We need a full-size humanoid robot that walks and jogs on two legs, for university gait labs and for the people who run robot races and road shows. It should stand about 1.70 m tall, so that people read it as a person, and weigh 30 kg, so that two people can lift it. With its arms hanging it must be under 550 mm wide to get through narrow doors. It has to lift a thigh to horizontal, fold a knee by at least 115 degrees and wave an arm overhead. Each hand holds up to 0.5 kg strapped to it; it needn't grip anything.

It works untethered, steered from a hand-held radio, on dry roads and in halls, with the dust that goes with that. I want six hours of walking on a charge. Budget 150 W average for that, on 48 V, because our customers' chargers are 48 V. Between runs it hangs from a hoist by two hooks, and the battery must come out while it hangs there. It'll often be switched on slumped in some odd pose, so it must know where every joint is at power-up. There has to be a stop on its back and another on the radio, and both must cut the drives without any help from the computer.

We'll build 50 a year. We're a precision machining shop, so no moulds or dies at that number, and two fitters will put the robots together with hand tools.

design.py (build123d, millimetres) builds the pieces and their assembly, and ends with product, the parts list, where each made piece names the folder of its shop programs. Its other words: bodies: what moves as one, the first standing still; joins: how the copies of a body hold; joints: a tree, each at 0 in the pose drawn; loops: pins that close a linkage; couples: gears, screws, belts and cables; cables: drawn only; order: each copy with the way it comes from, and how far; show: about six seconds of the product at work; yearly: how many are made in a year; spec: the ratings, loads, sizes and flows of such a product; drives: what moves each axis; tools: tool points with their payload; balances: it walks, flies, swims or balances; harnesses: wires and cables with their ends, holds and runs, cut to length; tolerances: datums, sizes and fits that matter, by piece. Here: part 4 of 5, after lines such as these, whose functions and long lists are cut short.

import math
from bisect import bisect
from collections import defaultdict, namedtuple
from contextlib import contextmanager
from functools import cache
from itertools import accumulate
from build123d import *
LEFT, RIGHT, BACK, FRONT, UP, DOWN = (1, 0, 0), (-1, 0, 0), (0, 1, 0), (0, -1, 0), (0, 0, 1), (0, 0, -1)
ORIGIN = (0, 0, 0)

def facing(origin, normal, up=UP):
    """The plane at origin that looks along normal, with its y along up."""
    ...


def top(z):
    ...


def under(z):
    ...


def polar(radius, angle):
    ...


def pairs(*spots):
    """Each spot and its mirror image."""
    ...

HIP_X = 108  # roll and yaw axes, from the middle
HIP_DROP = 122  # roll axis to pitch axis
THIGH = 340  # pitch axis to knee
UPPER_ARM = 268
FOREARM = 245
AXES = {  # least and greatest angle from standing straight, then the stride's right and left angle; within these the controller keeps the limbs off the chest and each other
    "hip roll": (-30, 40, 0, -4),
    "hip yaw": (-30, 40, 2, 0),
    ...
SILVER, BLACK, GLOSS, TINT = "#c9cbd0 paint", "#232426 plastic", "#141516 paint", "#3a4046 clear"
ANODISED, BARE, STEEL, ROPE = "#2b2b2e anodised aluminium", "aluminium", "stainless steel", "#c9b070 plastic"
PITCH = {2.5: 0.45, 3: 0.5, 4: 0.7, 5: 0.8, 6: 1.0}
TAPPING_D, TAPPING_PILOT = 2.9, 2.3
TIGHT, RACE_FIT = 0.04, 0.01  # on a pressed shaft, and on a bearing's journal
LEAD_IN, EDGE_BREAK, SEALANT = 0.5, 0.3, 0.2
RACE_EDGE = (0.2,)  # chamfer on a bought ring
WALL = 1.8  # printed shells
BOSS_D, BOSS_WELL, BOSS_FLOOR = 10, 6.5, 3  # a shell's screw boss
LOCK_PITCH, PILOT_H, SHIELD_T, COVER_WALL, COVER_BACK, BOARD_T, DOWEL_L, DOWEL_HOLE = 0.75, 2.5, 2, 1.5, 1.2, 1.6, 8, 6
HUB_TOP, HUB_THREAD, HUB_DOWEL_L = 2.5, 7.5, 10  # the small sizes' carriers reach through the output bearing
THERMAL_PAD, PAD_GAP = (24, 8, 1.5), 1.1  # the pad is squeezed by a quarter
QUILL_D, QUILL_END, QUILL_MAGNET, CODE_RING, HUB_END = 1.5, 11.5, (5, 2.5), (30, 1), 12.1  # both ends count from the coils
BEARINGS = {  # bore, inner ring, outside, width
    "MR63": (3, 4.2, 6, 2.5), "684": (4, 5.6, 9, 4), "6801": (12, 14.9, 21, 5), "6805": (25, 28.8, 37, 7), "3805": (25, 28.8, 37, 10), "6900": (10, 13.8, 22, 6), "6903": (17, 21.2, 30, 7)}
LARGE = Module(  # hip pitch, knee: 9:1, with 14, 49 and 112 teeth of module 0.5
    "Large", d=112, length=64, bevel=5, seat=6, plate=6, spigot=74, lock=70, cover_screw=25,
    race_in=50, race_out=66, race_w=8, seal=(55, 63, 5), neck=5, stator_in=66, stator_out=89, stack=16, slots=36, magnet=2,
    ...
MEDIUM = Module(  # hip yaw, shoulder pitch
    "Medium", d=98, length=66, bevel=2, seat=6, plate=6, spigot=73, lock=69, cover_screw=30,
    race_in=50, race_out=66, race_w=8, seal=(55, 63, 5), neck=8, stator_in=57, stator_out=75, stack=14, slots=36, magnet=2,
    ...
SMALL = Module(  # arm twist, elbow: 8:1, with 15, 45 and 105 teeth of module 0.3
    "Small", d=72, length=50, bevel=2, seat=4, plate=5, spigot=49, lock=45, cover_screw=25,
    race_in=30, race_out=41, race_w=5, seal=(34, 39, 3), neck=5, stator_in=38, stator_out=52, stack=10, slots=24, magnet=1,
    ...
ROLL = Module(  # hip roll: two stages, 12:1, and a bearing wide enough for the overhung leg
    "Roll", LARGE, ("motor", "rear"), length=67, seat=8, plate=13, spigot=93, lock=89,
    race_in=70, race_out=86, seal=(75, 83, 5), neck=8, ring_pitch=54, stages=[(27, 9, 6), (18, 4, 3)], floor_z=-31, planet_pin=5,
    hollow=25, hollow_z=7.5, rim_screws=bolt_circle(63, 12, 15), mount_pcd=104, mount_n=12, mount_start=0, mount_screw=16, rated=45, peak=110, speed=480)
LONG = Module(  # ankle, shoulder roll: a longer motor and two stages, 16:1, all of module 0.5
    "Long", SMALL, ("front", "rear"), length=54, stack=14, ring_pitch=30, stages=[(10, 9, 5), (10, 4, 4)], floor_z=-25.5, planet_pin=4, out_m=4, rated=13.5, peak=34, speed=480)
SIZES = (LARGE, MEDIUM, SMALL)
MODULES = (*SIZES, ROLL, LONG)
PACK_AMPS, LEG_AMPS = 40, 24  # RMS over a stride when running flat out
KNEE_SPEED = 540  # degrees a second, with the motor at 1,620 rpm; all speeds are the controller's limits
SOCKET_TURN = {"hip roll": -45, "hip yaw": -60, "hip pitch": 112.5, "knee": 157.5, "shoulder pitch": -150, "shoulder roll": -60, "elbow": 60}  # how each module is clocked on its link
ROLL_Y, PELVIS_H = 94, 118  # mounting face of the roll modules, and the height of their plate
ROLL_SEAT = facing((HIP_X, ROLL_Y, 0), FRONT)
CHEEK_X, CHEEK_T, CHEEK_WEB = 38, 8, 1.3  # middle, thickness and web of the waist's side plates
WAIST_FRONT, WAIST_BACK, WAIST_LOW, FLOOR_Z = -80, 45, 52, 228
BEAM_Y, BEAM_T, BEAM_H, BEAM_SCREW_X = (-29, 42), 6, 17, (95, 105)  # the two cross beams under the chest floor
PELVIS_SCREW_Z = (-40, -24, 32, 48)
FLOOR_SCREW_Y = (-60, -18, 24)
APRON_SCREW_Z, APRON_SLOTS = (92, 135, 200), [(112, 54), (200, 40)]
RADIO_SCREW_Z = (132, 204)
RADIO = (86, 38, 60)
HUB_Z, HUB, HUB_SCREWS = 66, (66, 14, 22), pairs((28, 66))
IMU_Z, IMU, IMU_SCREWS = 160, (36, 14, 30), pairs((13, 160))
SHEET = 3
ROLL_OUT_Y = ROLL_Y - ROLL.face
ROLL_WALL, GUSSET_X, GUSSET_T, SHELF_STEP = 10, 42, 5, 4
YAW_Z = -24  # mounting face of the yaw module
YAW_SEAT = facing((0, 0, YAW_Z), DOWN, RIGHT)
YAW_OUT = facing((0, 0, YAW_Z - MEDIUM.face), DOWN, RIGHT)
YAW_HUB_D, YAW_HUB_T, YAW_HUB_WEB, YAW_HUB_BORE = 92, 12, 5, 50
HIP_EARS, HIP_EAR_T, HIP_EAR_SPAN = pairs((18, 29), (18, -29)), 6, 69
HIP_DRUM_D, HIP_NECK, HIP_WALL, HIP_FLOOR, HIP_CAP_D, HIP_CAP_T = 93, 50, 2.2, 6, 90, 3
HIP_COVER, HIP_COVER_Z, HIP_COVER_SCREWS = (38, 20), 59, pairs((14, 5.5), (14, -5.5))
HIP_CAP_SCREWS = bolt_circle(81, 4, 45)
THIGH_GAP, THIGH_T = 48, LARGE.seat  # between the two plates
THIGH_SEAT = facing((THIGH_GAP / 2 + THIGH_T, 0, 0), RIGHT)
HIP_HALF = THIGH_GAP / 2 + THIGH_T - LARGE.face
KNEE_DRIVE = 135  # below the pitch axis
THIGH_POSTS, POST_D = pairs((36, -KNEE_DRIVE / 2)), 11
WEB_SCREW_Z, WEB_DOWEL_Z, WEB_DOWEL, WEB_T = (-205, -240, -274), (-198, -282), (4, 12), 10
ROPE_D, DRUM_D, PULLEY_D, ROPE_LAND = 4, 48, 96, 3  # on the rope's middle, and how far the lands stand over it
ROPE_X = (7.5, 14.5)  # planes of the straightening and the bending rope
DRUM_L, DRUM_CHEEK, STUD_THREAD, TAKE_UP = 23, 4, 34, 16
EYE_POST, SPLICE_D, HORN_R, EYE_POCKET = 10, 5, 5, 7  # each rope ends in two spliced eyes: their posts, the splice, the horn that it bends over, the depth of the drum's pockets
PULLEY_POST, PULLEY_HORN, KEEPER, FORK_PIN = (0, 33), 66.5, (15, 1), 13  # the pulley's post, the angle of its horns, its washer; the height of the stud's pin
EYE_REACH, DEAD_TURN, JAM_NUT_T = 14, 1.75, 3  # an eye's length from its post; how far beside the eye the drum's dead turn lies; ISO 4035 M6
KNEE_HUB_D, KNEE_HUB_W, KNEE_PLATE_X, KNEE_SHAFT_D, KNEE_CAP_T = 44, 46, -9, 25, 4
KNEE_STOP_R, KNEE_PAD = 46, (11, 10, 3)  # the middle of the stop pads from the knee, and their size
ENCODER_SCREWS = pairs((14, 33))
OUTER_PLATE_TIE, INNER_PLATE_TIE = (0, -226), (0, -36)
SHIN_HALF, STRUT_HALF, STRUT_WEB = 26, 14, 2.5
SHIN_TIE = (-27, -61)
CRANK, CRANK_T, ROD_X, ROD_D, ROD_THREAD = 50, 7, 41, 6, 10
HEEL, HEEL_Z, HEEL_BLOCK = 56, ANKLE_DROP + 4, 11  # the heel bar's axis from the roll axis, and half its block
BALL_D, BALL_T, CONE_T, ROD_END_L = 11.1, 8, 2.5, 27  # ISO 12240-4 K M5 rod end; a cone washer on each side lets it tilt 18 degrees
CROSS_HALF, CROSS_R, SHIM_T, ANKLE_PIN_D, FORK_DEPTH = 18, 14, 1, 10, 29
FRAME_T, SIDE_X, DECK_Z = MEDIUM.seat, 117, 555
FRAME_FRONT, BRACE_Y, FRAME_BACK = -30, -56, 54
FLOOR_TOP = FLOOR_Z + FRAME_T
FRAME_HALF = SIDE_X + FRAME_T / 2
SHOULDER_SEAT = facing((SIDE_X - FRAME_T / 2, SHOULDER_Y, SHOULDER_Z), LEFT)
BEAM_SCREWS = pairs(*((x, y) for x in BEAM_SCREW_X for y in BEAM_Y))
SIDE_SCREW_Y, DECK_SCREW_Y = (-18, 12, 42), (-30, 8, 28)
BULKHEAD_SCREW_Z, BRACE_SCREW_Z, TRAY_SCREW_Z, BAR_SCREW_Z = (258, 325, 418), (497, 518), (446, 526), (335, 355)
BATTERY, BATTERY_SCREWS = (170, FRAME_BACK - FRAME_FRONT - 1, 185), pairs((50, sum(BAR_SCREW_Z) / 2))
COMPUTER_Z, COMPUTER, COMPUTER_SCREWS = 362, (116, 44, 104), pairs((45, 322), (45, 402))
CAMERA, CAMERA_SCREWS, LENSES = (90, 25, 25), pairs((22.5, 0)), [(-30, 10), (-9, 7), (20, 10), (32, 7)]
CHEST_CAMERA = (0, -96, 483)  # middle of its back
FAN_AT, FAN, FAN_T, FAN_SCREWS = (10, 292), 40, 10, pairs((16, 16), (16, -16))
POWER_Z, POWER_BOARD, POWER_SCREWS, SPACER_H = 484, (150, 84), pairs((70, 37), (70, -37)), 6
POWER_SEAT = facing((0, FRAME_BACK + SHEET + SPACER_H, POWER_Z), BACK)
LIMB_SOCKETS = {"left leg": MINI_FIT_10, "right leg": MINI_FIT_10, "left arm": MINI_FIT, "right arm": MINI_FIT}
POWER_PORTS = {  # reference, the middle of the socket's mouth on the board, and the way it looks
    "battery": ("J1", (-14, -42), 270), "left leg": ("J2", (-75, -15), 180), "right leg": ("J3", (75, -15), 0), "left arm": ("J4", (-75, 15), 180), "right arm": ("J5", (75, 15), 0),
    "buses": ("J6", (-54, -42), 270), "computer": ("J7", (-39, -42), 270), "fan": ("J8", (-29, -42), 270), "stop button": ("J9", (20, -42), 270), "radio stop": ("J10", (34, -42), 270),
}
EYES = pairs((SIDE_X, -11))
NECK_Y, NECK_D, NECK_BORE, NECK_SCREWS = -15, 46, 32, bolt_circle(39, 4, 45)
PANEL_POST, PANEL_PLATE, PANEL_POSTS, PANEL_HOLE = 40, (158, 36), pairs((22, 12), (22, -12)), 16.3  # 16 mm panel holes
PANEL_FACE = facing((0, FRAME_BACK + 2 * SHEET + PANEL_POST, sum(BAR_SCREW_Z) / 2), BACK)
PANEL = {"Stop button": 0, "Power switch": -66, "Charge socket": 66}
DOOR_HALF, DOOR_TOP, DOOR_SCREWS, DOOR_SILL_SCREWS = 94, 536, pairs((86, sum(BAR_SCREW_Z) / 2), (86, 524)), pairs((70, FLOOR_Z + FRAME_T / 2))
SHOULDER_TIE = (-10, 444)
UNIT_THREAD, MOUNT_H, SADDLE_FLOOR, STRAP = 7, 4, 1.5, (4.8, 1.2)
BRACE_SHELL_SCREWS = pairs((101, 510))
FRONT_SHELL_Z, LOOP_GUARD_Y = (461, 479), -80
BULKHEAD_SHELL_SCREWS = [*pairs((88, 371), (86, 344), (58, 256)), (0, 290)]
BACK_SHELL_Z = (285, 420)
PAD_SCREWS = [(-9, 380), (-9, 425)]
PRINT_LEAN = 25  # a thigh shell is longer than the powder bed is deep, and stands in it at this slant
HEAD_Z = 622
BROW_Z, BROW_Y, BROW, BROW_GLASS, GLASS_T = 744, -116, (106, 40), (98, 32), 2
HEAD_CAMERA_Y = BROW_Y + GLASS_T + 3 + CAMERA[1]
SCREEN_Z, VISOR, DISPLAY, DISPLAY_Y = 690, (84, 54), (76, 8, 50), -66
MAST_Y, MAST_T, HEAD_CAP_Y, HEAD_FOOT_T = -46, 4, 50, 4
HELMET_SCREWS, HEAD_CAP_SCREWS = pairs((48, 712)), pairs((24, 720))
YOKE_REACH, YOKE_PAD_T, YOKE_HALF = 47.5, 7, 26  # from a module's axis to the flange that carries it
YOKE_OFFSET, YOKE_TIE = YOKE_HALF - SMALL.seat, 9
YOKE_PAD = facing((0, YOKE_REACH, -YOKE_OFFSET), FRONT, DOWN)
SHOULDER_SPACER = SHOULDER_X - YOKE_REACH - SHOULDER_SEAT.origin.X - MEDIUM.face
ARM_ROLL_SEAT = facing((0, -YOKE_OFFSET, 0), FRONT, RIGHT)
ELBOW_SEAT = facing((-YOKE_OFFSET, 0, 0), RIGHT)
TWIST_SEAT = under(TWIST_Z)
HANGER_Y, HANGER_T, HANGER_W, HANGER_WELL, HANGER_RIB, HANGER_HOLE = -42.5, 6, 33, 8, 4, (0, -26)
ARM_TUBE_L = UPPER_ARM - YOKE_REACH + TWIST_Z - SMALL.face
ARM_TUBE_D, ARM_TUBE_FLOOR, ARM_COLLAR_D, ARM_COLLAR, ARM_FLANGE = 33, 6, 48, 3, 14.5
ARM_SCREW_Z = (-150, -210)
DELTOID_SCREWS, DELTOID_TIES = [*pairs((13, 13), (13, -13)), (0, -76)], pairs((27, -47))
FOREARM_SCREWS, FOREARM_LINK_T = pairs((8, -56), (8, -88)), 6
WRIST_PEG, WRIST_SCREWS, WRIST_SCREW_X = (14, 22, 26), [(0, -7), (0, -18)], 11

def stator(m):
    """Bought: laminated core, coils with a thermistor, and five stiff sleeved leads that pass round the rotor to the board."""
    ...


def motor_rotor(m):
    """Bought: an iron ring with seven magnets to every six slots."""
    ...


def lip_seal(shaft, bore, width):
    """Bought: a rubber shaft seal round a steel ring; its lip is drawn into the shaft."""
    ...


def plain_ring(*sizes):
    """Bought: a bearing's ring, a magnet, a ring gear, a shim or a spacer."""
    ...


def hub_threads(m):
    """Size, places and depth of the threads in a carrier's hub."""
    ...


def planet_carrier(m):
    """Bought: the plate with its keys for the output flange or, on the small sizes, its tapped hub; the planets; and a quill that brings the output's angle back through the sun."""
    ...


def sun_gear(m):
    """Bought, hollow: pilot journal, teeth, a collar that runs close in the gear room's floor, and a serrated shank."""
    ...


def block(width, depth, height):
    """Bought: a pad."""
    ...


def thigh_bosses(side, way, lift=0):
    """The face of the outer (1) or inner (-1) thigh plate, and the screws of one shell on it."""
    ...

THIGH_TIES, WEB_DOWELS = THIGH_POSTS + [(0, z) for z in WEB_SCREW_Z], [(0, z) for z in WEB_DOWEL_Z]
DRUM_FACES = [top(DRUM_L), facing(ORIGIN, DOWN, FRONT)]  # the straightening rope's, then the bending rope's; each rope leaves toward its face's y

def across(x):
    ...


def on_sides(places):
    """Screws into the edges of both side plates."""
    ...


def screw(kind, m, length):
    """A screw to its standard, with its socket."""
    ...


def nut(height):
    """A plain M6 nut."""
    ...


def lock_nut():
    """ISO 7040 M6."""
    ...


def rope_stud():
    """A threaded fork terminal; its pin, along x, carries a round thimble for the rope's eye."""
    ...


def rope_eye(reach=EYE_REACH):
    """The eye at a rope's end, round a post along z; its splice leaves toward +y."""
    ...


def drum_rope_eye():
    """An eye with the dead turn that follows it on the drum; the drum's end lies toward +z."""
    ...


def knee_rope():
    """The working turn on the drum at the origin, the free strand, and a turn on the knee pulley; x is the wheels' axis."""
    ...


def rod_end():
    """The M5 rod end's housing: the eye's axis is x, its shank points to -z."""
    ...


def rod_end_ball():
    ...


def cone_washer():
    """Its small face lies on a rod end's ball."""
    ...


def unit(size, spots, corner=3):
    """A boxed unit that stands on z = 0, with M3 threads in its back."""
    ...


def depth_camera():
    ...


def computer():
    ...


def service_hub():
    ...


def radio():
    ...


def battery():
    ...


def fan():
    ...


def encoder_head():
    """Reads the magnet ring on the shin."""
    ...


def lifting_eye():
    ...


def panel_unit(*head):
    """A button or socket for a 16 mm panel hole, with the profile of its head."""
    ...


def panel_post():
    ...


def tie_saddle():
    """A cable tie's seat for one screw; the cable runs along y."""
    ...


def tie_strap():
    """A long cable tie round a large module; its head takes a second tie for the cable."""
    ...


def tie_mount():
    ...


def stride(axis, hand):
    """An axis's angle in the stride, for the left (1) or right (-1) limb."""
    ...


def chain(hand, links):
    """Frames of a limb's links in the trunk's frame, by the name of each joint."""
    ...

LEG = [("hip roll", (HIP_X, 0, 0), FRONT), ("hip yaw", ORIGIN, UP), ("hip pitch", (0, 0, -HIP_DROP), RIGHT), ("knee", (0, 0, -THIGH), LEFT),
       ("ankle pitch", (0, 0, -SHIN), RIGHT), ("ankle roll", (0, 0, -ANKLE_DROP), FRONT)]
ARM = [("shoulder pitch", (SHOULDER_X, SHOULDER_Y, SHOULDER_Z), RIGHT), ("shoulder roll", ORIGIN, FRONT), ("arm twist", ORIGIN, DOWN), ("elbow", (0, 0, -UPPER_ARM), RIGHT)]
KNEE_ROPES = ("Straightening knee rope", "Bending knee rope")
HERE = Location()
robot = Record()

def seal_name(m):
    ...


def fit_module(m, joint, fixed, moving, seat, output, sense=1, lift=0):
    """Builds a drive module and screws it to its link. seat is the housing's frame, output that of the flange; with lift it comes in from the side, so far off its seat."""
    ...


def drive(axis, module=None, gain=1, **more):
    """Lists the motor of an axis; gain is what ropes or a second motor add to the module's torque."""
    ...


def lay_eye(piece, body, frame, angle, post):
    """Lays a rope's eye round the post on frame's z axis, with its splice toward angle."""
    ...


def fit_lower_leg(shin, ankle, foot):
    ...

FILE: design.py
def fit_leg():
    hip, fork, thigh, shin, ankle, foot = frames = chain(robot.hand, LEG).values()
    links = ["trunk", "hip", "hip block", "thigh", "shin", "ankle cross", "foot"]
    for (name, _, _), on, moves, frame in zip(LEG, links, links[1:], frames):
        robot.axis(name, on, moves, frame)

    fit_module(ROLL, "hip roll", "trunk", "hip", ROLL_SEAT.location * Rot(0, 0, SOCKET_TURN["hip roll"]), hip * Pos(-HIP_X, 0, 0) * ROLL_SEAT.location)
    robot.put("Roll bracket", "hip", hip, FRONT)
    robot.screws("Cap", 5, 20, "hip", hip, facing((0, ROLL_OUT_Y - ROLL_WALL, 0), FRONT), ROLL.out_spots)
    fit_module(MEDIUM, "hip yaw", "hip", "hip block", hip * YAW_SEAT.location * Rot(0, 0, SOCKET_TURN["hip yaw"]), fork * YAW_SEAT.location, -1)
    robot.put("Yaw hub", "hip block", fork * YAW_OUT.location)
    robot.screws("Cap", 4, 12, "hip block", fork, YAW_OUT.offset(YAW_HUB_WEB), MEDIUM.out_spots)
    drum = fork * facing((HIP_HALF, 0, -HIP_DROP), RIGHT).location
    robot.put("Hip block", "hip block", drum, FRONT)
    robot.screws("Cap", 5, 16, "hip block", fork, YAW_OUT.offset(YAW_HUB_T + HIP_EAR_T), HIP_EARS)
    neck = facing((0, -HIP_NECK / 2, HIP_COVER_Z - HIP_DROP), FRONT)
    robot.put("Hip neck cover", "hip block", fork * neck.location)
    robot.screws("Button", 3, 8, "hip block", fork, neck.offset(SHEET), HIP_COVER_SCREWS)

    outer, inner = thigh * THIGH_SEAT.location, thigh * facing((-THIGH_GAP / 2, 0, 0), RIGHT).location
    winch = outer * Pos(0, -KNEE_DRIVE)
    wound = winch * Rot(0, 0, 90 - PULLEY_D / DRUM_D * (stride("knee", robot.hand) - AXES["knee"][1] / 2))  # both ropes wrap alike at mid travel
    robot.joint("knee drum", "thigh", "knee drum", winch, DOWN)
    with robot.aside(robot.named("thigh"), thigh, LEFT):
        robot.put("Thigh outer plate", "thigh", outer)
        with robot.aside(robot.named("thigh web"), thigh, RIGHT):
            web = robot.put("Thigh web", "thigh", thigh * Rot(0, 0, 180 * (robot.hand < 0)))
            for side in (1, -1):
                for z in WEB_DOWEL_Z:
                    robot.put("Dowel {}x{}".format(*WEB_DOWEL), "thigh", thigh * facing((0, 0, z), (side, 0, 0)).offset(THIGH_GAP / 2 + 4 - WEB_DOWEL[1]).location, press=web)
                robot.put("Knee buffer", "thigh", thigh * facing((KNEE_PLATE_X + KNEE_PAD[0] / 2, 0, KNEE_STOP_R - THIGH), (0, side, 0)).offset(WEB_T / 2).location, glue=web)
        for spot in THIGH_POSTS:
            robot.put("Thigh post", "thigh", outer * Pos(*spot, THIGH_T))
        robot.screws("Countersunk", 4, 16, "thigh", outer, under(0), THIGH_TIES)
        fit_module(LARGE, "hip pitch", "thigh", "hip block", outer * Rot(0, 0, SOCKET_TURN["hip pitch"]), drum * Pos(0, 0, -LARGE.face), -1)
        fit_module(LARGE, "knee drum", "thigh", "knee drum", winch * Rot(0, 0, SOCKET_TURN["knee"]), wound, -1)
        with robot.aside(robot.named("rope drum"), wound):
            barrel = wound * Pos(0, 0, LARGE.face)
            reel = robot.put("Rope drum", "knee drum", barrel)
            for face in DRUM_FACES:
                lay_eye("Drum rope eye", "knee drum", barrel * face.offset(-(PILOT_H + EYE_POCKET) / 2).location, 90, reel)
            stub = robot.put("Drum axle", "knee drum", barrel * Pos(0, 0, DRUM_L))
        robot.screws("Cap", 5, 35, "knee drum", barrel, top(DRUM_L + DRUM_CHEEK), LARGE.out_spots)
    robot.screws("Cap", 5, 16, "hip block", drum, top(HIP_FLOOR), LARGE.out_spots)
    robot.detour(fork, (RIGHT, 60), (FRONT, 150))  # with the hip yawed out by 40 degrees, a straight driver passes in front of the other leg
    axle = robot.put("Hip axle", "hip block", drum * Pos(0, 0, 2 * HIP_HALF - HIP_CAP_T))
    robot.screws("Countersunk", 3, 8, "hip block", drum, top(2 * HIP_HALF), HIP_CAP_SCREWS)

    with robot.aside(robot.named("lower leg"), thigh, DOWN, 120):
        pulley = fit_lower_leg(shin, ankle, foot)
    for name, x, turn in zip(KNEE_ROPES, ROPE_X, (0, 180)):
        rope = robot.place(name, "thigh", thigh * Pos(x, 0, -KNEE_DRIVE) * Rot(0, 0, turn))
        robot.steps.append({"put": [rope], "in_place": "wound"})
    robot.couples.append({"follows": robot.named("knee drum"), "drive": robot.named("knee"), "between": [reel, pulley], "belt": rope})

    with robot.aside(robot.named("inner thigh plate"), inner):
        inner_plate = robot.put("Thigh inner plate", "thigh", inner)
        robot.bearing("Leg bearing", "hip block", "thigh", inner, DOWN, seat=inner_plate, shaft=axle)
        robot.bearing("Drum bearing", "knee drum", "thigh", inner * Pos(0, -KNEE_DRIVE), DOWN, seat=inner_plate, shaft=stub)
        encoder = robot.put("Knee encoder head", "thigh", inner * Pos(0, -THIGH) * under(0).location)
        robot.screws("Countersunk", 3, 12, "thigh", inner * Pos(0, -THIGH), top(THIGH_T), ENCODER_SCREWS)
    robot.screws("Countersunk", 4, 16, "thigh", inner, top(THIGH_T), THIGH_TIES)
    robot.put("Knee shaft", "thigh", outer * Pos(0, -THIGH) * under(0).location, travel=70)
    robot.put("Knee shaft cap", "thigh", inner * Pos(0, -THIGH, THIGH_T))
    robot.screws("Countersunk", 5, 16, "thigh", inner, top(THIGH_T + KNEE_CAP_T), [(0, -THIGH)])

    for axis in ("hip roll", "hip yaw", "hip pitch"):
        drive(axis)
    drive("knee", "knee drum", PULLEY_D // DRUM_D, speed=KNEE_SPEED)
    drive("ankle pitch", "upper crank", round(2 * HEEL / CRANK, 1), **{"with": robot.named("ankle roll")})  # both motors pitch the foot together and roll it against each other; each axis names one
    drive("ankle roll", "lower crank", round(2 * ROD_X / CRANK, 1), **{"with": robot.named("ankle pitch")})
    robot.legs[robot.hand] = encoder


def cover_leg():
    thigh = chain(robot.hand, LEG)["hip pitch"]
    for way, half in ((-1, "front"), (1, "rear")):
        robot.put(robot.named(f"thigh {half} shell").capitalize(), "thigh", thigh * Rot(-PRINT_LEAN, 0, 0))
        robot.detour(thigh, ((0, way, 0), 24), ((0, way, -0.65 * (way < 0)), 70))
        for side in (1, -1):
            robot.screws("Button", 3, 8, "thigh", thigh, *thigh_bosses(side, way, BOSS_FLOOR))
            robot.detour(thigh, ((side, 0, 0), 40), ((0, way, 0), 200))


def fit_shoulder_drive():
    output = chain(robot.hand, ARM)["shoulder pitch"] * ARM_ROLL_SEAT.location * YOKE_PAD.offset(-SHOULDER_SPACER - MEDIUM.face).location
    fit_module(MEDIUM, "shoulder pitch", "trunk", "shoulder yoke", SHOULDER_SEAT.location * Rot(0, 0, SOCKET_TURN["shoulder pitch"]), output, -1, 12)


def fit_lower_arm(deltoid, arm, forearm):
    yoke = arm * Pos(0, 0, -UPPER_ARM) * ELBOW_SEAT.location
    flange = yoke * YOKE_PAD.offset(-ARM_TUBE_L).location
    robot.put("Arm hanger", "shoulder", deltoid)
    fit_module(SMALL, "arm twist", "shoulder", "upper arm", deltoid * TWIST_SEAT.location, flange * Pos(0, 0, -SMALL.face), 1, 9)
    tube = robot.put("Upper arm tube", "upper arm", flange)
    robot.screws("Cap", 3, 16, "upper arm", flange, top(ARM_TUBE_FLOOR), SMALL.out_spots)
    robot.put(f"Dowel {MEDIUM.dowel}x{DOWEL_L}", "upper arm", flange * Pos(*MEDIUM.dowel_spots[0], ARM_TUBE_L + 3 - DOWEL_L), press=tube)
    robot.put("Arm yoke", "upper arm", yoke, FRONT)
    robot.screws("Cap", 4, 16, "upper arm", yoke, YOKE_PAD.offset(YOKE_PAD_T), MEDIUM.out_spots)
    fit_module(SMALL, "elbow", "upper arm", "forearm", yoke * Rot(0, 0, SOCKET_TURN["elbow"]), forearm * ELBOW_SEAT.location)
    wire_elbow(tube)
    for turn in (90, -90):
        half = arm * Rot(0, 0, turn)
        robot.put("Upper arm cover", "upper arm", half, BACK, 45)
        robot.screws("Button", 3, 8, "upper arm", half, facing((0, ARM_COLLAR_D / 2 + BOSS_FLOOR, 0), BACK), [(0, z) for z in ARM_SCREW_Z])

    link, wrist = forearm * ELBOW_SEAT.offset(SMALL.face).location, forearm * Pos(0, 0, -FOREARM)
    robot.put("Elbow link", "forearm", link)
    robot.screws("Cap", 3, 16, "forearm", link, top(FOREARM_LINK_T), SMALL.out_spots)
    with robot.aside(robot.named("forearm"), forearm, DOWN):
        robot.put("Forearm", "forearm", forearm)
        palm = robot.put(robot.named("hand").capitalize(), "forearm", wrist, DOWN)
        robot.screws("Tapping", TAPPING_D, 13, "forearm", wrist, across(WRIST_SCREW_X), WRIST_SCREWS)
    robot.screws("Tapping", TAPPING_D, 16, "forearm", link, top(FOREARM_LINK_T), FOREARM_SCREWS)
    robot.tools.append({"on": palm, "at": robot.point(wrist, (-10, 0, -80)), "payload_kg": 0.5})


def fit_arm():
    shoulder, deltoid, arm, forearm = frames = chain(robot.hand, ARM).values()
    links = ["trunk", "shoulder yoke", "shoulder", "upper arm", "forearm"]
    for (name, _, _), on, moves, frame in zip(ARM, links, links[1:], frames):
        robot.axis(name, on, moves, frame)

    yoke = shoulder * ARM_ROLL_SEAT.location
    flange = yoke * YOKE_PAD.offset(-SHOULDER_SPACER).location
    spacer = robot.put("Shoulder spacer", "shoulder yoke", flange)
    robot.put(f"Dowel {MEDIUM.dowel}x{DOWEL_L}", "shoulder yoke", flange * Pos(*MEDIUM.dowel_spots[0], SHOULDER_SPACER + 3 - DOWEL_L), press=spacer)
    robot.put("Arm yoke", "shoulder yoke", yoke, FRONT)
    robot.screws("Cap", 4, 45, "shoulder yoke", yoke, YOKE_PAD.offset(YOKE_PAD_T), MEDIUM.out_spots)
    fit_module(LONG, "shoulder roll", "shoulder yoke", "shoulder", yoke * Rot(0, 0, SOCKET_TURN["shoulder roll"]), deltoid * facing((0, -YOKE_OFFSET, 0), FRONT).location)
    with robot.aside(robot.named("arm"), deltoid, FRONT, 40):
        fit_lower_arm(deltoid, arm, forearm)
    robot.screws("Cap", LONG.out_m, 16, "shoulder", deltoid, facing((0, HANGER_Y + HANGER_WELL, 0), FRONT), LONG.out_spots)
    wire_shoulder()
    for axis, _, _ in ARM:
        drive(axis)


def cover_arm():
    deltoid = chain(robot.hand, ARM)["shoulder roll"]
    robot.put(robot.named("shoulder front cover").capitalize(), "shoulder", deltoid, FRONT, 70)
    robot.screws("Button", 3, 8, "shoulder", deltoid, facing((0, HANGER_Y - BOSS_FLOOR, 0), FRONT), DELTOID_SCREWS)
    robot.put(robot.named("shoulder rear cover").capitalize(), "shoulder", deltoid, BACK, 70)
    robot.screws("Tapping", TAPPING_D, 13, "shoulder", deltoid, facing((0, BOSS_FLOOR, 0), BACK), DELTOID_TIES)


def fit_plate(piece, y, way, spots):
    """Screws a sheet to the frame's edges at y."""
    copy = robot.put(piece, "trunk", HERE, way)
    robot.screws("Button", 3, 10, "trunk", HERE, facing((0, y, 0), way).offset(SHEET), spots)
    return copy


def fit_frame():
    robot.put("Pelvis plate", "trunk", HERE)
    for side in (1, -1):
        robot.put("Waist cheek", "trunk", Pos(side * CHEEK_X, 0, 0), FRONT)
    robot.screws("Cap", 5, 20, "trunk", HERE, facing((0, ROLL_Y, 0), BACK), pairs(*((CHEEK_X, z) for z in PELVIS_SCREW_Z)))
    with robot.aside("waist apron", HERE, FRONT):
        robot.put("Waist apron", "trunk", HERE)
        robot.put("Service hub", "trunk", facing((0, WAIST_FRONT - SHEET, HUB_Z), FRONT).location)
        robot.screws("Button", 3, 8, "trunk", HERE, facing((0, WAIST_FRONT, 0), BACK), HUB_SCREWS)
        robot.put("Inertial sensor", "trunk", facing((0, WAIST_FRONT, IMU_Z), BACK).location)
        robot.screws("Button", 3, 8, "trunk", HERE, facing((0, WAIST_FRONT - SHEET, 0), FRONT), IMU_SCREWS)
    robot.screws("Button", 3, 10, "trunk", HERE, facing((0, WAIST_FRONT - SHEET, 0), FRONT), pairs(*((CHEEK_X, z) for z in APRON_SCREW_Z)))
    fit_plate("Radio receiver", WAIST_BACK, BACK, pairs(*((CHEEK_X, z) for z in RADIO_SCREW_Z)))
    with robot.aside("chest frame", HERE):
        robot.put("Chest floor", "trunk", HERE)
        robot.put("Left chest side", "trunk", HERE)
        robot.put("Right chest side", "trunk", HERE)
        robot.screws("Countersunk", 3, 12, "trunk", HERE, under(FLOOR_Z), on_sides(SIDE_SCREW_Y))
        for y in BEAM_Y:
            robot.put("Floor beam", "trunk", Pos(0, y, FLOOR_Z), DOWN)
        robot.screws("Countersunk", 3, 12, "trunk", HERE, top(FLOOR_TOP), BEAM_SCREWS)
    robot.screws("Countersunk", 5, 16, "trunk", HERE, top(FLOOR_TOP), pairs(*((CHEEK_X, y) for y in FLOOR_SCREW_Y)))


def fit_electrics():
    with robot.aside("bulkhead", HERE, FRONT):
        robot.put("Chest bulkhead", "trunk", HERE)
        robot.put("Computer", "trunk", facing((0, FRAME_FRONT - SHEET, COMPUTER_Z), FRONT).location)
        robot.screws("Countersunk", 3, 8, "trunk", HERE, facing((0, FRAME_FRONT, 0), BACK), COMPUTER_SCREWS)
    robot.screws("Button", 3, 10, "trunk", HERE, facing((0, FRAME_FRONT - SHEET, 0), FRONT), on_sides(BULKHEAD_SCREW_Z))
    with robot.aside("brace", HERE, FRONT):
        robot.put("Chest brace", "trunk", HERE)
        robot.put("Camera spacer", "trunk", HERE, FRONT)
        robot.put("Depth camera", "trunk", facing(CHEST_CAMERA, FRONT).location)
        robot.screws("Cap", 3, 45, "trunk", HERE, facing((0, BRACE_Y, CHEST_CAMERA[2]), BACK), CAMERA_SCREWS)
    robot.screws("Button", 3, 10, "trunk", HERE, facing((0, BRACE_Y - SHEET, 0), FRONT), on_sides(BRACE_SCREW_Z))
    robot.put("Fan", "trunk", facing((FRAME_HALF, *FAN_AT), LEFT).location)
    robot.screws("Cap", 3, 16, "trunk", HERE, facing((FRAME_HALF + FAN_T, *FAN_AT), LEFT), FAN_SCREWS)
    with robot.aside("shoulder deck", HERE):
        robot.put("Shoulder deck", "trunk", HERE)
        robot.put("Neck post", "trunk", Pos(0, NECK_Y, DECK_Z + FRAME_T))
        robot.screws("Countersunk", 3, 12, "trunk", HERE, facing((0, NECK_Y, DECK_Z), DOWN, BACK), NECK_SCREWS)
    robot.screws("Countersunk", 3, 12, "trunk", HERE, top(DECK_Z + FRAME_T), on_sides(DECK_SCREW_Y))
    fit_plate("Power tray", FRAME_BACK, BACK, on_sides(TRAY_SCREW_Z))
    for spot in POWER_SCREWS:
        robot.put("Board spacer", "trunk", POWER_SEAT.location * Pos(*spot, -SPACER_H))
    robot.put("Power board", "trunk", POWER_SEAT.location)
    robot.screws("Button", 3, 12, "trunk", HERE, POWER_SEAT.offset(BOARD_T), POWER_SCREWS)


def fit_battery():
    """The pack slides out backward together with its bar and the switch panel."""
    robot.put("Battery", "trunk", HERE, BACK, 100)
    with robot.aside("battery bar", HERE, BACK):
        robot.put("Battery bar", "trunk", HERE)
        for spot in PANEL_POSTS:
            robot.put("Panel post", "trunk", PANEL_FACE.location * Pos(*spot, -SHEET - PANEL_POST))
        robot.screws("Countersunk", 3, 8, "trunk", HERE, facing((0, FRAME_BACK, PANEL_FACE.origin.Z), FRONT), PANEL_POSTS)
    robot.screws("Button", 3, 10, "trunk", HERE, facing((0, FRAME_BACK + SHEET, 0), BACK), on_sides(BAR_SCREW_Z))
    robot.screws("Cap", 4, 12, "trunk", HERE, facing((0, FRAME_BACK + SHEET, 0), BACK), BATTERY_SCREWS)
    with robot.aside("switch panel", HERE, BACK):
        robot.put("Switch panel", "trunk", HERE)
        for piece, x in PANEL.items():
            robot.put(piece, "trunk", PANEL_FACE.location * Pos(x, 0))
            robot.put("Panel nut", "trunk", PANEL_FACE.location * Pos(x, 0) * under(-SHEET).location)
    robot.screws("Button", 3, 8, "trunk", HERE, PANEL_FACE, PANEL_POSTS)


def fit_shoulder_pad():
    robot.put(robot.named("shoulder pad").capitalize(), "trunk", HERE, LEFT)
    robot.screws("Button", 3, 8, "trunk", HERE, across(FRAME_HALF + BOSS_FLOOR), PAD_SCREWS)


def cover_chest():
    robot.put("Chest front shell", "trunk", HERE, FRONT, 90)
    for y, length, spots in ((BRACE_Y, 12, on_sides(FRONT_SHELL_Z)), (BRACE_Y, 6, BRACE_SHELL_SCREWS), (FRAME_FRONT, 6, BULKHEAD_SHELL_SCREWS)):
        robot.screws("Button", 3, length, "trunk", HERE, facing((0, y - SHEET - BOSS_FLOOR, 0), FRONT), spots)
    robot.put("Chest back shell", "trunk", HERE, BACK, 150)
    robot.screws("Button", 3, 10, "trunk", HERE, facing((0, FRAME_BACK + BOSS_FLOOR, 0), BACK), on_sides(BACK_SHELL_Z))
    robot.put("Battery door", "trunk", HERE, BACK, 60)
    for y, length, spots in ((FRAME_BACK + SHEET, 6, DOOR_SCREWS), (FRAME_BACK, 8, DOOR_SILL_SCREWS)):
        robot.screws("Button", 3, length, "trunk", HERE, facing((0, y + BOSS_FLOOR, 0), BACK), spots)
    for spot in EYES:
        robot.put("Lifting eye", "trunk", Pos(*spot, DECK_Z + FRAME_T))


def fit_head():
    robot.put("Neck cover", "trunk", HERE, travel=80)
    robot.put("Chin shell", "trunk", HERE)
    mast = facing((0, MAST_Y, 0), BACK)
    with robot.aside("head frame", HERE, UP, 180):
        robot.put("Head frame", "trunk", HERE)
        for piece, y, z, length in (("Display", DISPLAY_Y, SCREEN_Z, 25), ("Depth camera", HEAD_CAMERA_Y, BROW_Z, 45)):
            robot.put(piece, "trunk", facing((0, y, z), FRONT).location)
            robot.screws("Cap", 3, length, "trunk", Pos(0, 0, z), mast, CAMERA_SCREWS)
    robot.screws("Cap", 3, 16, "trunk", Pos(0, NECK_Y, 0), top(HEAD_Z + WALL + HEAD_FOOT_T), NECK_SCREWS)
    with robot.aside("helmet", HERE, FRONT, 180):
        helmet = robot.put("Helmet", "trunk", HERE)
        robot.put("Visor", "trunk", HERE, FRONT, glue=helmet)
        brow = robot.put("Brow", "trunk", HERE, FRONT, 60, glue=helmet)
        robot.put("Brow window", "trunk", facing((0, BROW_Y + GLASS_T, BROW_Z), FRONT).location, glue=brow)
    robot.screws("Tapping", TAPPING_D, 13, "trunk", HERE, mast, HELMET_SCREWS)
    robot.put("Head cap", "trunk", HERE, BACK, 70)
    robot.screws("Tapping", TAPPING_D, 13, "trunk", HERE, facing((0, HEAD_CAP_Y + BOSS_FLOOR, 0), BACK), HEAD_CAP_SCREWS)


def on_both_sides(*jobs):
    for robot.hand in (-1, 1):
        for job in jobs:
            job()


# ================================================================ wiring
def socket(joint, side):
    """One of a module's two like sockets, on the +x (1) or -x (-1) side of its housing; 0 is the joint encoder's."""
    module = robot.modules[robot.named(joint)]
    return {"board": module["board"], "ref": {1: "J1", -1: "J2", 0: "J3"}[side * robot.hand], "out": robot.way(module["seat"], BACK), "keyed": "label"}


def port(name):
    ref, _, out = POWER_PORTS[name]
    x, z = polar(1, out)
    return {"board": "Power board-1", "ref": ref, "out": robot.way(HERE, (abs(x), 0, z)), "keyed": "label"}


def terminal(copy, by, at, out, row=LEFT, frame=HERE, **more):
    return {"on": copy, "by": by, "at": robot.point(frame, at), "out": robot.way(frame, out), "row": robot.way(frame, row), **more}


def via(frame, *points):
    return [robot.point(frame, point) for point in points]


def tied(copy, body, frame, at, normal, along, *way_out):
    """Sticks a cable tie mount on a copy, and gives the hold that it makes."""
    place = frame * facing(at, normal, along).location
    mount = robot.put("Tie mount", body, place, travel=6, glue=copy)
    if way_out:
        robot.detour(frame, (normal, 14), *way_out)
    return {"tie": mount, "at": robot.point(place, (0, 0, MOUNT_H + 3)), "along": robot.way(frame, along)}


def saddled(body, frame, at, normal, along, *way_out):
    """Screws a tie saddle on where a cable flexes, and gives the hold that it makes."""
    place = frame * facing(at, normal, along).location
    saddle = robot.put("Tie saddle", body, place, travel=6)
    if way_out:
        robot.detour(frame, (normal, 14), *way_out)
    robot.screws("Button", 3, 6, body, place, top(SADDLE_FLOOR), [(0, 0)])
    if way_out:
        robot.detour(frame, (normal, 14), *way_out)
    return {"tie": saddle, "at": robot.point(place, (0, 0, MOUNT_H + 3.6)), "along": robot.way(frame, along)}


def on_rim(joint, body, frame, normal, along):
    """Straps a cable to the round side of a large module."""
    module = robot.modules[robot.named(joint)]
    m = module["size"]
    middle = Plane(frame.inverse() * module["seat"] * Pos(0, 0, m.board_z + 2.5))
    place = frame * facing(middle.origin, middle.z_dir, normal).location
    strap = robot.place("Tie strap", body, place)
    robot.steps.append({"put": [strap], "in_place": "tied"})
    robot.joins.append([strap, module["cover"], "tie"])
    return {"tie": strap, "at": robot.point(place, (0, m.d / 2 + MOUNT_H + 3.6, 0)), "along": robot.way(frame, along)}


def harness(name, start, end, way, cover=None, **contents):
    """One cable from end to end. Its way lists free lengths, points and holds in turn."""
    holds = {f"tie {k}": stop for k, stop in enumerate((stop for stop in way if isinstance(stop, dict)), 1)}
    names = iter(holds)
    run = ["a", *(next(names) if isinstance(stop, dict) else stop for stop in way), "b"]
    robot.harnesses.append({"name": name.capitalize(), "after": robot.last, "ends": {"a": start, "b": end}, "holds": holds, "runs": [{"via": run, "cover": cover} if cover else run], **contents})


def limb_pins(kind):
    """The pins of a limb's socket for 48 V, for ground, and for CAN high and low."""
    row = kind.ways // 2
    pins = [pin for column in range(1, row + 1) for pin in (column, column + row)]
    return pins[:row - 1], pins[row - 1:-2], pins[-2:]


def socket_kind(end):
    kinds = {f"{m.name} driver board": m.socket for m in SIZES} | {POWER_PORTS[limb][0]: kind for limb, kind in LIMB_SOCKETS.items()}
    return kinds.get(end["board"].rpartition("-")[0]) or kinds[end["ref"]]


def limb_cable(name, start, end, gauge, amps, *way, branch=""):
    """48 V on as many wires a pole as both plugs take, four or two, and CAN on a screened pair whose drain shares a ground crimp; branch is the limb's own name for these nets on the power board."""
    tag = robot.named(branch).upper().replace(" ", "_")
    plus, high, low = (f"{net}_{tag}>{net}" if branch else net for net in ("+48V", "CANH", "CANL"))
    feed, ground, bus = (list(zip(a, b)) for a, b in zip(limb_pins(socket_kind(start)), limb_pins(socket_kind(end))))
    wires = [[net, f"a.{a}", f"b.{b}", f"AWG{gauge} silicone {colour}", amps / len(pins)] for net, colour, pins in ((plus, "red", feed), ("GND", "black", ground)) for a, b in pins]
    cores = [[net, str(a), str(b), colour, 0.05] for net, colour, (a, b) in zip((high, low), ("yellow", "green"), bus)]
    pair = {"kind": "2x0.08 screened twisted-pair robot cable", "d": 2.1, "from": "a", "to": "b", "cores": cores}
    harness(robot.named(name), start, end, way, "braid", wires=wires, cables=[pair])


def leads(size, amps, *nets):
    """Loose wires, pin to pin."""
    return [[net, f"a.{pin}", f"b.{pin}", f"AWG{size} silicone {colour}", amps] for pin, (net, colour) in enumerate((net.split() for net in nets), 1)]


def wire_leg():
    hip, _, thigh, shin, _, _ = chain(robot.hand, LEG).values()
    encoder, plate = robot.legs[robot.hand], THIGH_SEAT.origin.X
    limb_cable("hip roll cable", port(robot.named("leg")), socket("hip roll", -1), 20, LEG_AMPS,
               205, *via(HERE, (103, 70, 450), (104, 64, 410), (105, 44, 360)), tied(robot.named("chest side-1").capitalize(), "trunk", HERE, (SIDE_X - FRAME_T / 2, 38, 295), RIGHT, DOWN),
               175, *via(HERE, (96, 28, 232), (85, 30, 195)), tied(f"Waist cheek-{1 if robot.hand > 0 else 2}", "trunk", HERE, (CHEEK_X + CHEEK_T / 2, 37, 143.5), LEFT, (0, 0.5, -1)),
               175, *via(HERE, (48, 80, 85), (46, 125, 45)), on_rim("hip roll", "trunk", HERE, (-0.6, 0, 0.8), (0.8, 0, 0.6)),
               200, *via(HERE, (135, 144, 105), (168, 149, 95)), branch="leg")
    limb_cable("hip yaw cable", socket("hip roll", 1), socket("hip yaw", 1), 20, LEG_AMPS,
               260, *via(HERE, (182, 135, 75), (165, 110, 105), (130, 70, 75)), saddled("hip", hip, (0, 0, YAW_Z + MEDIUM.length), UP, FRONT),
               185, *via(hip, (14, -60, 46), (-5, -92, 34), (-30, -80, 24)))
    limb_cable("hip pitch cable", socket("hip yaw", -1), socket("hip pitch", -1), 20, LEG_AMPS,
               305, *via(hip, (-48, -72, 5), (-60, -75, -50), (-74, -40, -105)), *via(thigh, (-58, 2, 2)), saddled("thigh", thigh, (-plate, *INNER_PLATE_TIE), RIGHT, DOWN),
               265, *via(thigh, (-24, 4, -65), (27, 5, -67), (58, 8, -67), (80, 40, -78), (82, 72, -68)))
    limb_cable("knee cable", socket("hip pitch", 1), socket("knee drum", 1), 20, LEG_AMPS,
               150, *via(thigh, (76, 76, -45)), on_rim("knee drum", "thigh", thigh, BACK, DOWN), 140, *via(thigh, (80, 68, -205)))
    limb_cable("upper ankle cable", socket("knee drum", -1), socket("upper crank", -1), 18, 7,
               130, *via(thigh, (76, 28, -220), (56, 18, -203), (40, 4, -206)), saddled("thigh", thigh, (plate, *OUTER_PLATE_TIE), LEFT, DOWN),
               205, *via(thigh, (35, 3, -262), (37, 22, -300), (46, 14, -340)), saddled("shin", shin, (STRUT_HALF, *SHIN_TIE), LEFT, (0, -1, -0.7)),
               84, *via(shin, (23, -58, -78), (23, -58, -96)))
    limb_cable("lower ankle cable", socket("upper crank", 1), socket("lower crank", 1), 18, 3.5, 125, *via(shin, (15, -66, -122), (-15, -66, -161)))
    harness(robot.named("knee encoder cable"), terminal(encoder, "lead", (-18, 13, 37 - THIGH), UP, frame=thigh, pitch=1.2), socket("knee drum", 0),
            [220, *via(thigh, (-17, 15, -225), (5, 17, -203), (45, 17, -203), (70, 32, -208))], "sleeve", wires=leads(28, 0.1, "+3V3 red", "SSI_CLK white", "SSI_DATA blue", "GND black"))

def wire_elbow(tube):
    _, deltoid, arm, _ = chain(robot.hand, ARM).values()
    hold = {"tie": tube, "at": robot.point(arm, (0, ARM_TUBE_D / 2 + 2.5, -180)), "along": robot.way(arm, DOWN)}
    limb_cable("elbow cable", socket("arm twist", -1), socket("elbow", -1), 22, 0.6,
               155, *via(deltoid, (6, 56, -76), (3, 44, -104), (0, 30, -122)), *via(arm, (0, 30, -150)), hold, 105, *via(arm, (5, 29, -204), (14, 46, -222), (19, 54, -242)))


def wire_shoulder():
    shoulder, deltoid, _, _ = chain(robot.hand, ARM).values()
    (inner, laid), outer = robot.arms[robot.hand], saddled("shoulder yoke", shoulder, (YOKE_PAD_T / 2 - YOKE_REACH, -YOKE_TIE, YOKE_HALF), UP, (-0.6, -0.8, 0), (LEFT, 120))
    later = {"after": robot.last}
    limb_cable("shoulder roll cable", socket("shoulder pitch", 1), socket("shoulder roll", -1) | later, 22, 1.5,
               110, *via(HERE, (82, 20, 432), (117, 14, 438)), inner, 200, *via(HERE, (132, -45, 448), (138, -52, 500)), outer | later, 45, *via(shoulder, (-33, 12, 43)))
    robot.harnesses[-1]["after"] = laid  # laid before the chest is closed; its end hangs out until the arm is on
    limb_cable("arm twist cable", socket("shoulder roll", 1), socket("arm twist", 1), 22, 1,
               180, *via(shoulder, (-20, 36, 54)), *via(deltoid, (-8, 64, 20), (-6, 70, -35)))


def wire_shoulder_drive():
    limb_cable("shoulder pitch cable", port(robot.named("arm")), socket("shoulder pitch", -1), 22, 2, 155, *via(HERE, (102, 58, 495), (100, 42, 460), (84, 36, 440)), branch="arm")
    robot.arms[robot.hand] = saddled("trunk", HERE, (FRAME_HALF, *SHOULDER_TIE), LEFT, (0, -1, -0.4)), robot.last


def wire_trunk():
    top_z, bottom_z, side_x, y = COMPUTER_Z + COMPUTER[2] / 2, COMPUTER_Z - COMPUTER[2] / 2, COMPUTER[0] / 2, FRAME_FRONT - SHEET - 12

    def on_side(z):
        return tied("Left chest side-1", "trunk", HERE, (SIDE_X - FRAME_T / 2, -8, z), RIGHT, FRONT)

    harness("battery lead", terminal("Battery-1", "lead", (-60, FRAME_BACK, 380), BACK, UP, pitch=7), port("battery"), [110, *via(HERE, (-42, 76, 380), (0, 74, 385))], wires=leads(10, PACK_AMPS, "GND black", "BAT+ red"))
    for piece, plug, wires in (("Power switch", "JST PH 2", leads(24, 0.01, "WAKE white", "WAKE_RETURN black")), ("Charge socket", "JST VH 2", leads(20, 4, "CHARGE+ red", "CHARGE- black"))):
        x, back, z = PANEL_FACE.from_local_coords((PANEL[piece], 0))
        harness(f"{piece} cable", terminal("Battery-1", plug, (x, FRAME_BACK, 285), BACK), terminal(f"{piece}-1", "solder", (x, back - 21, z - 7.5), DOWN, pitch=4),
                [110, *via(HERE, (x, 80, 296), (x, 82, 316))], "twisted", wires=wires)
    harness("computer supply", port("computer"), terminal("Computer-1", "JST XH 2", (side_x, y, 386), LEFT, UP),
            [140, *via(HERE, (52, 62, 424), (96, 44, 420)), on_side(389), 75, *via(HERE, (98, -38, 389))], "twisted", wires=leads(22, 2.1, "+12V red", "GND black"))
    buses = [f"CAN{line}_{side}_{limb} {colour}" for limb in ("LEG", "ARM") for side in ("LEFT", "RIGHT") for line, colour in (("H", "yellow"), ("L", "green"))]
    harness("bus cable", port("buses"), terminal("Computer-1", "JST GH 8", (side_x, y, 401), LEFT, UP),
            [115, *via(HERE, (66, 62, 429), (94, 40, 426)), on_side(404), 75, *via(HERE, (98, -38, 403))], "twisted", wires=leads(28, 0.05, *buses))
    harness("fan lead", terminal("Fan-1", "lead", (FRAME_HALF + FAN_T / 2, FAN_AT[0] + 8, FAN_AT[1] + FAN / 2), UP, BACK, pitch=1.2), port("fan"),
            [215, *via(HERE, (115, 20, 332), (92, 34, 360), (90, 62, 420), (44, 76, 424))], "twisted", wires=leads(28, 0.1, "+12V_AUX red", "GND black"))
    harness("stop button cable", port("stop button"), terminal("Stop button-1", "solder", PANEL_FACE.from_local_coords((0, 7.5, -21)), UP, pitch=4),
            [110, *via(HERE, (-22, 88, 405))], "twisted", wires=leads(24, 0.3, "+12V_AUX red", "STOP orange"))
    radio_z = sum(RADIO_SCREW_Z) / 2
    harness("radio stop cable", port("radio stop"), terminal("Radio receiver-1", "JST PH 2", (-RADIO[0] / 2, 58, radio_z + 15), RIGHT, BACK),
            [220, *via(HERE, (-50, 62, 426), (-94, 40, 424)), tied("Right chest side-1", "trunk", HERE, (FRAME_T / 2 - SIDE_X, -18, 306), LEFT, DOWN), 185, *via(HERE, (-94, 10, 235), (-80, 42, 192))], "twisted", wires=leads(24, 0.3, "STOP orange", "COIL violet"))

    def down_the_neck(x):
        return [*via(HERE, (x / 2, NECK_Y, HEAD_Z), (x / 2, NECK_Y, DECK_Z - 4)), tied("Chest brace-1", "trunk", HERE, (x, BRACE_Y, 490), BACK, DOWN, (UP, 48), (FRONT, 80)), 58]

    for name, copy, at, out, x, z, way in (
        ("radio", "Radio receiver-1", (-16, WAIST_BACK, radio_z + 12), FRONT, -28, bottom_z, [170, *via(HERE, (-16, -25, 188), (-20, -47, 232))]),
        ("inertial sensor", "Inertial sensor-1", (0, WAIST_FRONT + IMU[1] / 2, IMU_Z + IMU[2] / 2), UP, -12, bottom_z, [105, *via(HERE, (-6, -60, 232))]),
        ("service hub", "Service hub-1", (24, WAIST_FRONT - SHEET - HUB[1] / 2, HUB_Z - HUB[2] / 2), DOWN, 18, bottom_z,
         [265, *via(HERE, (14, -94, -8), (-22, -84, 4), (-18, -60, 70)), tied("Waist cheek-1", "trunk", HERE, (CHEEK_X - CHEEK_T / 2, -42, 143.5), RIGHT, UP, (DOWN, 200)), 155, *via(HERE, (19, -45, 232))]),
        ("chest camera", "Depth camera-1", (36, CHEST_CAMERA[1] - 8, CHEST_CAMERA[2] - CAMERA[2] / 2), DOWN, 36, top_z, [195, *via(HERE, (62, -98, 428), (78, -72, 462), (58, -52, 485))]),
        ("head camera", "Depth camera-2", (0, HEAD_CAMERA_Y, BROW_Z - 2), BACK, 9, top_z, [320, *via(HERE, (3, -5, 715)), *down_the_neck(9)]),
        ("display", "Display-1", (0, DISPLAY_Y, SCREEN_Z), BACK, -9, top_z, [255, *via(HERE, (-4, -14, 668)), *down_the_neck(-9)]),
    ):
        harness(f"{name} cable", terminal(copy, "USB-C", at, out), terminal("Computer-1", "USB-C", (x, y, z), UP if z == top_z else DOWN), way, "white sleeve" * (name == "service hub"),
                cables=[{"kind": "USB cable", "d": 3.5, "from": "a", "to": "b", "amps": 0.5}])


fit_frame()
on_both_sides(fit_leg)
on_both_sides(fit_shoulder_drive)
fit_electrics()
on_both_sides(wire_shoulder_drive)
fit_battery()
on_both_sides(wire_leg, cover_leg)
wire_trunk()
cover_chest()
on_both_sides(fit_shoulder_pad, fit_arm, cover_arm)
fit_head()

# ================================================================ parts list
AL, HARD_AL = "aluminium 6061-T6", "aluminium 7075-T6"
MADE = [
    (AL, ANODISED, [*(f"{m.name} housing" for m in MODULES), *(f"{m.name} {piece}" for m in SIZES for piece in ("end shield", "cover")), "Waist cheek", "Waist apron", "Yaw hub", "Hip block", "Shoulder spacer", "Knee shaft cap", "Chest floor", "Switch panel", "Hip neck cover"]),
    (HARD_AL, ANODISED, [*(f"{m.name} output flange" for m in (*SIZES, ROLL)), "Pelvis plate", "Roll bracket", "Hip axle", "Thigh outer plate", "Thigh inner plate", "Rope drum", "Knee pulley", "Knee shaft", "Left shin", "Right shin", "Ankle crank", "Ankle cross", "Foot plate", "Arm yoke", "Arm hanger", "Elbow link", "Drum axle", "Floor beam"]),
    (HARD_AL, BARE, [*(f"{m.name} lock ring" for m in (*SIZES, ROLL)), *(f"{m.name} rotor hub" for m in SIZES), "Heel bar"]),
    (AL, BARE, ["Thigh web", "Thigh post", "Knee spacer", "Left chest side", "Right chest side", "Shoulder deck", "Chest bulkhead", "Chest brace", "Power tray", "Battery bar", "Neck post", "Upper arm tube"]),
    ("stainless steel 303", STEEL, ["Long push rod", "Short push rod", "Ankle pin"]),
    ("PA12", SILVER, ["Chest front shell", "Chest back shell", "Battery door", "Chin shell", "Brow", "Upper arm cover", *(name for side in ("Left", "Right") for half in ("front", "rear") for name in (f"{side} thigh {half} shell", f"{side} shoulder {half} cover"))]),
    ("PA12", GLOSS, ["Helmet", "Head cap", "Toe cap"]),
    ("PA12", BLACK, ["Left shoulder pad", "Right shoulder pad", "Neck cover", "Forearm", "Left hand", "Right hand", "Head frame", "Camera spacer", *(f"{m.name} plug bezel" for m in SIZES)]),
    ("resin", TINT, ["Visor"]),
    ("acrylic", BLACK, ["Brow window"]),
    ("rubber", "black rubber", ["Sole"]),
    ("FR4", "green plastic", ["Power board", *(f"{m.name} driver board" for m in SIZES)]),
]
pieces = {name: {"folder": name.lower().replace(" ", "_"), "material": material, "finish": finish} for material, finish, names in MADE for name in names}
bought_shapes = {}


def thread(d, start, end, male=False, pitch=None):
    return {"male": male, "d": d, "pitch": pitch or PITCH[d], "from": start, "to": end}


def back_threads(spots):
    return [thread(3, (x, y, 0), (x, y, UNIT_THREAD)) for x, y in spots]


def buy(name, catalogue, shape, *sizes, **more):
    pieces[name], bought_shapes[name] = {"bought": catalogue, **more}, (shape, sizes)


STANDARDS = {"Cap": "ISO4762 M", "Countersunk": "ISO10642 M", "Button": "ISO7380 M", "Tapping": "TAPPING "}
for name, (kind, size, length) in robot.screw_sizes.items():
    buy(name, f"{STANDARDS[kind]}{size:g}x{length:g}", screw, kind, size, length)
HEAVY_BEARINGS = {"6900": "full-complement ball bearing 6900 2RS, 10 x 22 x 6, C0 2.2 kN", "3805": "double-row angular-contact ball bearing 3805 2RS, 25 x 37 x 10, C0 6.6 kN"}
for name, number in (("Sun bearing MR63", "MR63"), ("Sun bearing 684", "684"), ("Rotor bearing", "6801"), ("Leg bearing", "6805"), ("Knee bearing", "3805"), ("Drum bearing", "6903"), ("Ankle bearing", "6900")):
    bore, middle, outside, width = BEARINGS[number]
    sold_as, weight = HEAVY_BEARINGS.get(number, f"BEARING {number}"), {"grams": 17} if number == "3805" else {}
    buy(f"{name} inner ring", sold_as, plain_ring, bore, middle, 0, width, (), RACE_EDGE, **weight)
    buy(f"{name} outer ring", sold_as, plain_ring, middle + 0.1, outside, 0, width, RACE_EDGE, **weight)
for m, stator_grams, rotor_grams in ((LARGE, 235, 128), (MEDIUM, 150, 97), (SMALL, 60, 31), (LONG, 82, 40)):
    motor = f"frameless outer-rotor brushless motor {m.stator_out}{m.stack}, 48 V, with winding thermistor"
    buy(f"{m.name} motor stator", motor, stator, m, finish="copper", grams=stator_grams)
    buy(f"{m.name} motor rotor", motor, motor_rotor, m, finish="blackened steel", grams=rotor_grams)
for m, grams, seal_grams in ((LARGE, 80, 7), (MEDIUM, 80, 7), (SMALL, 21, 1.6), (ROLL, 110, 9)):
    race, middle = f"crossed roller bearing RAU{m.race_in}{m.race_w:02d}, {m.race_in} x {m.race_out} x {m.race_w}", (m.race_in + m.race_out) / 2
    buy(f"{m.name} output bearing inner ring", race, plain_ring, m.race_in, middle - 0.1, -m.race_w, 0, (), RACE_EDGE, finish="steel", grams=grams / 2)
    buy(f"{m.name} output bearing outer ring", race, plain_ring, middle, m.race_out, -m.race_w, 0, RACE_EDGE, finish="steel", grams=grams / 2)
    buy(seal_name(m), "rotary lip seal {} x {} x {}, NBR".format(*m.seal), lip_seal, *m.seal, material="rubber", finish="black rubber", grams=seal_grams)
    pieces[f"{m.name} lock ring"]["threads"] = [thread(m.lock, (0, 0, m.seat), (0, 0, 1), True, LOCK_PITCH)]
for m, ring_grams, carrier_grams, sun_grams in ((LARGE, 38, 132, 9), (MEDIUM, 37, 77, 11), (SMALL, 12, 51, 4.5), (ROLL, 68, 171, 17), (LONG, 32, 71, 6.5)):
    gears = f"planetary reducer set {m.ratio}:1, ring gear {m.ring} mm, case-hardened steel gears in 7075 carrier plates, hollow sun with serrated shank"
    pieces[f"{m.name} housing"]["threads"] = [thread(m.lock, (0, 0, m.seat), (0, 0, 1), False, LOCK_PITCH)]
    buy(f"{m.name} ring gear", gears, plain_ring, m.ring_pitch + 0.2, m.ring + TIGHT, m.gear_z - m.gear_w, m.gear_z, (EDGE_BREAK,), finish="steel", grams=ring_grams)
    buy(f"{m.name} planet carrier", gears, planet_carrier, m, finish="steel", grams=carrier_grams, threads=[thread(d, (*spot, HUB_TOP), (*spot, HUB_TOP - depth)) for d, spots, depth in hub_threads(m) for spot in spots])
    buy(f"{m.name} sun gear", gears, sun_gear, m, finish="steel", grams=sun_grams)
for size, length in sorted({WEB_DOWEL, *((m.dowel, m.dowel_l) for m in MODULES)}):
    buy(f"Dowel {size:g}x{length}", f"ISO2338 {size:g}x{length}", plain_ring, 0, size, 0, length, (0.3,))
buy("Encoder magnet", "diametric encoder ring magnet 1.55 x 5 x 2.5", plain_ring, QUILL_D + 0.05, QUILL_MAGNET[0], 0, QUILL_MAGNET[1], (0.2,), finish="nickel", grams=0.35)
buy("Rotor code ring", "two-track nonius magnetic code disc 12 x 30 x 1", plain_ring, BEARINGS["6801"][0], CODE_RING[0], 0, CODE_RING[1], finish="blackened steel", grams=3.5)
buy("Thermal pad", "thermal gap pad 24 x 8 x 1.5, 25 Shore 00, self-adhesive", block, *THERMAL_PAD, material="silicone", finish="#7f9cc0 plastic", grams=0.8)
buy("Knee shim", "shim ring 25 x 28.5 x 1", plain_ring, KNEE_SHAFT_D + 0.1, 28.5, 0, SHIM_T, finish="steel", grams=1.1)
buy("Ankle shim", "shim ring 10 x 13.5 x 1", plain_ring, ANKLE_PIN_D + 0.1, 13.5, 0, SHIM_T, finish="steel", grams=0.5)
buy("Washer M6", "ISO7089 M6", plain_ring, 6.4, 12, 0, 1.6)
ROPE_SOLD_AS = "liquid-crystal-polymer rope 4 mm, 12 strands, 17 kN, with a locked and buried eye splice at each end, proof-stretched"
for name in KNEE_ROPES:
    buy(name, ROPE_SOLD_AS, knee_rope, material="rope", finish=ROPE, grams=8)
buy("Drum rope eye", ROPE_SOLD_AS, drum_rope_eye, material="rope", finish=ROPE, grams=2.8)
buy("Shin rope eye", ROPE_SOLD_AS, rope_eye, material="rope", finish=ROPE, grams=0.8)
buy("Eye keeper", "fender washer 3.2 x 15 x 1", plain_ring, 3.2, KEEPER[0], 0, KEEPER[1], finish=STEEL, grams=1.3)
buy("Rope stud", "fork terminal M6 with clevis pin and 10 mm round thimble", rope_stud, finish=STEEL, grams=19, threads=[thread(6, ORIGIN, (0, 0, -STUD_THREAD), True)])
buy("Tension nut", "ISO7040 M6", lock_nut)
buy("Jam nut", "ISO4035 M6", nut, JAM_NUT_T)
buy("Knee buffer", "urethane pad 11 x 10 x 3, 95 Shore A", block, *KNEE_PAD, material="TPU", finish="black rubber", grams=0.4)
buy("Knee encoder ring", "absolute off-axis magnetic encoder, 17 bit, SSI", plain_ring, KNEE_HUB_D + 0.1, 58, 0, 2, finish="blackened steel", grams=12)
buy("Knee encoder head", "absolute off-axis magnetic encoder, 17 bit, SSI", encoder_head, finish=BLACK, grams=9, threads=back_threads(ENCODER_SCREWS))
buy("Rod end", "rod end M5 female, ISO 12240-4 K", rod_end, finish="blackened steel", grams=13, threads=[thread(5, (0, 0, -ROD_END_L), (0, 0, ROD_THREAD + 2 - ROD_END_L))])
buy("Rod end ball", "rod end M5 female, ISO 12240-4 K", rod_end_ball, finish="steel", grams=4)
buy("Cone washer", "hardened cone washer for M5 rod ends, 5 x 11 x 2.5", cone_washer, finish="steel", grams=0.9)
buy("Battery", "lithium-ion battery 13S4P 48 V 19 Ah 900 Wh with 40 A (100 A peak) BMS protection and thermistor, on/off input and fused charge port", battery, finish="#24466e plastic", grams=4500, threads=[thread(4, (x, FRAME_BACK, z), (x, FRAME_BACK - 10.5, z)) for x, z in BATTERY_SCREWS])
buy("Computer", "embedded computer 12 V 25 W with four CAN ports and USB", computer, finish="dark grey paint", grams=420, threads=back_threads((x, z - COMPUTER_Z) for x, z in COMPUTER_SCREWS))
buy("Depth camera", "USB depth camera 90 x 25 x 25, 5 V 2 W", depth_camera, finish=BLACK, grams=72, threads=back_threads(CAMERA_SCREWS))
buy("Display", "USB display 3.2 inch, 5 V 1 W", unit, DISPLAY, CAMERA_SCREWS, finish=BLACK, grams=40, threads=back_threads(CAMERA_SCREWS))
buy("Inertial sensor", "inertial measurement unit, USB, 5 V", unit, IMU, [(x, 0) for x, _ in IMU_SCREWS], finish=BLACK, grams=25, threads=back_threads((x, 0) for x, _ in IMU_SCREWS))
buy("Service hub", "panel USB hub with four service ports", service_hub, finish=BARE, grams=30, threads=back_threads((x, 0) for x, _ in HUB_SCREWS))
buy("Radio receiver", "remote control receiver with wireless stop relay, USB, 5 V", radio, material="ABS", finish=BLACK, grams=110)
buy("Fan", "fan 40 x 40 x 10, 12 V 1 W", fan, finish=BLACK, grams=14)
buy("Board spacer", "nylon spacer 3.2 x 6 x 6", plain_ring, 3.2, 6, 0, SPACER_H, material="PA6", finish="white plastic", grams=0.2)
buy("Tie mount", "self-adhesive cable tie mount 12 x 12", tie_mount, material="PA6", finish=BLACK, grams=0.3)
buy("Tie saddle", "screw-on cable tie saddle 13 x 7 for M3", tie_saddle, material="PA6", finish=BLACK, grams=0.3)
buy("Tie strap", "cable tie 4.8 x 400 with mounting head", tie_strap, material="PA6", finish="white plastic", grams=2.6)
buy("Panel post", "aluminium standoff M3 x 40, female", panel_post, finish=BARE, grams=3.1, threads=[thread(3, ORIGIN, (0, 0, UNIT_THREAD)), thread(3, (0, 0, PANEL_POST), (0, 0, PANEL_POST - UNIT_THREAD))])
buy("Lifting eye", "eye bolt M6 with long collar", lifting_eye, finish=STEEL, grams=20, threads=[thread(6, ORIGIN, (0, 0, -7.5), True)])
PANEL_THREAD = [thread(16, ORIGIN, (0, 0, -10), True, 1)]
buy("Stop button", "emergency stop button 16 mm, 1 NC, 60 V 1 A", panel_unit, (11, 0), (11, 4), (6, 4), (6, 9), (15, 9), (15, 18, 4), (0, 18), finish="#c0281e plastic", grams=18, threads=PANEL_THREAD)
buy("Power switch", "latching push switch 16 mm, 1 NO, 60 V 1 A", panel_unit, (9, 0), (9, 2, LEAD_IN), (6, 2), (6, 1.5), (0, 1.5), finish=BLACK, grams=12, threads=PANEL_THREAD)
buy("Charge socket", "panel socket 16 mm, 2 shrouded contacts, 60 V 5 A", panel_unit, (9.5, 0), (9.5, 3, LEAD_IN), (6, 3), (6, -6), (0, -6), finish=BLACK, grams=10, threads=PANEL_THREAD)
buy("Panel nut", "panel nut M16 x 1", plain_ring, 16, 21, 0, 4, finish=BLACK, grams=1, threads=[thread(16, ORIGIN, (0, 0, 4), False, 1)])


def copies(name, shape=None):
    """Every copy of a piece in its place; a bought piece brings its own shape."""
    if shape is None:
        maker, sizes = bought_shapes[name]
        shape = maker(*sizes)
    return [place * shape for place in robot.places[name]]


GAIT = [(-4, 0, 32, 41, 15, 4, -35, 12, 0, 104), (-2, -4, -6, 30, 12, 2, 0, 16, 15, 100), (0, 2, 12, 80, 10, 0, 25, 18, 25, 105), (3, 6, 62, 85, 0, -3, -8, 16, 10, 90)]
WAVE = {"right shoulder pitch": 100, "right shoulder roll": 45, "right elbow": 80}
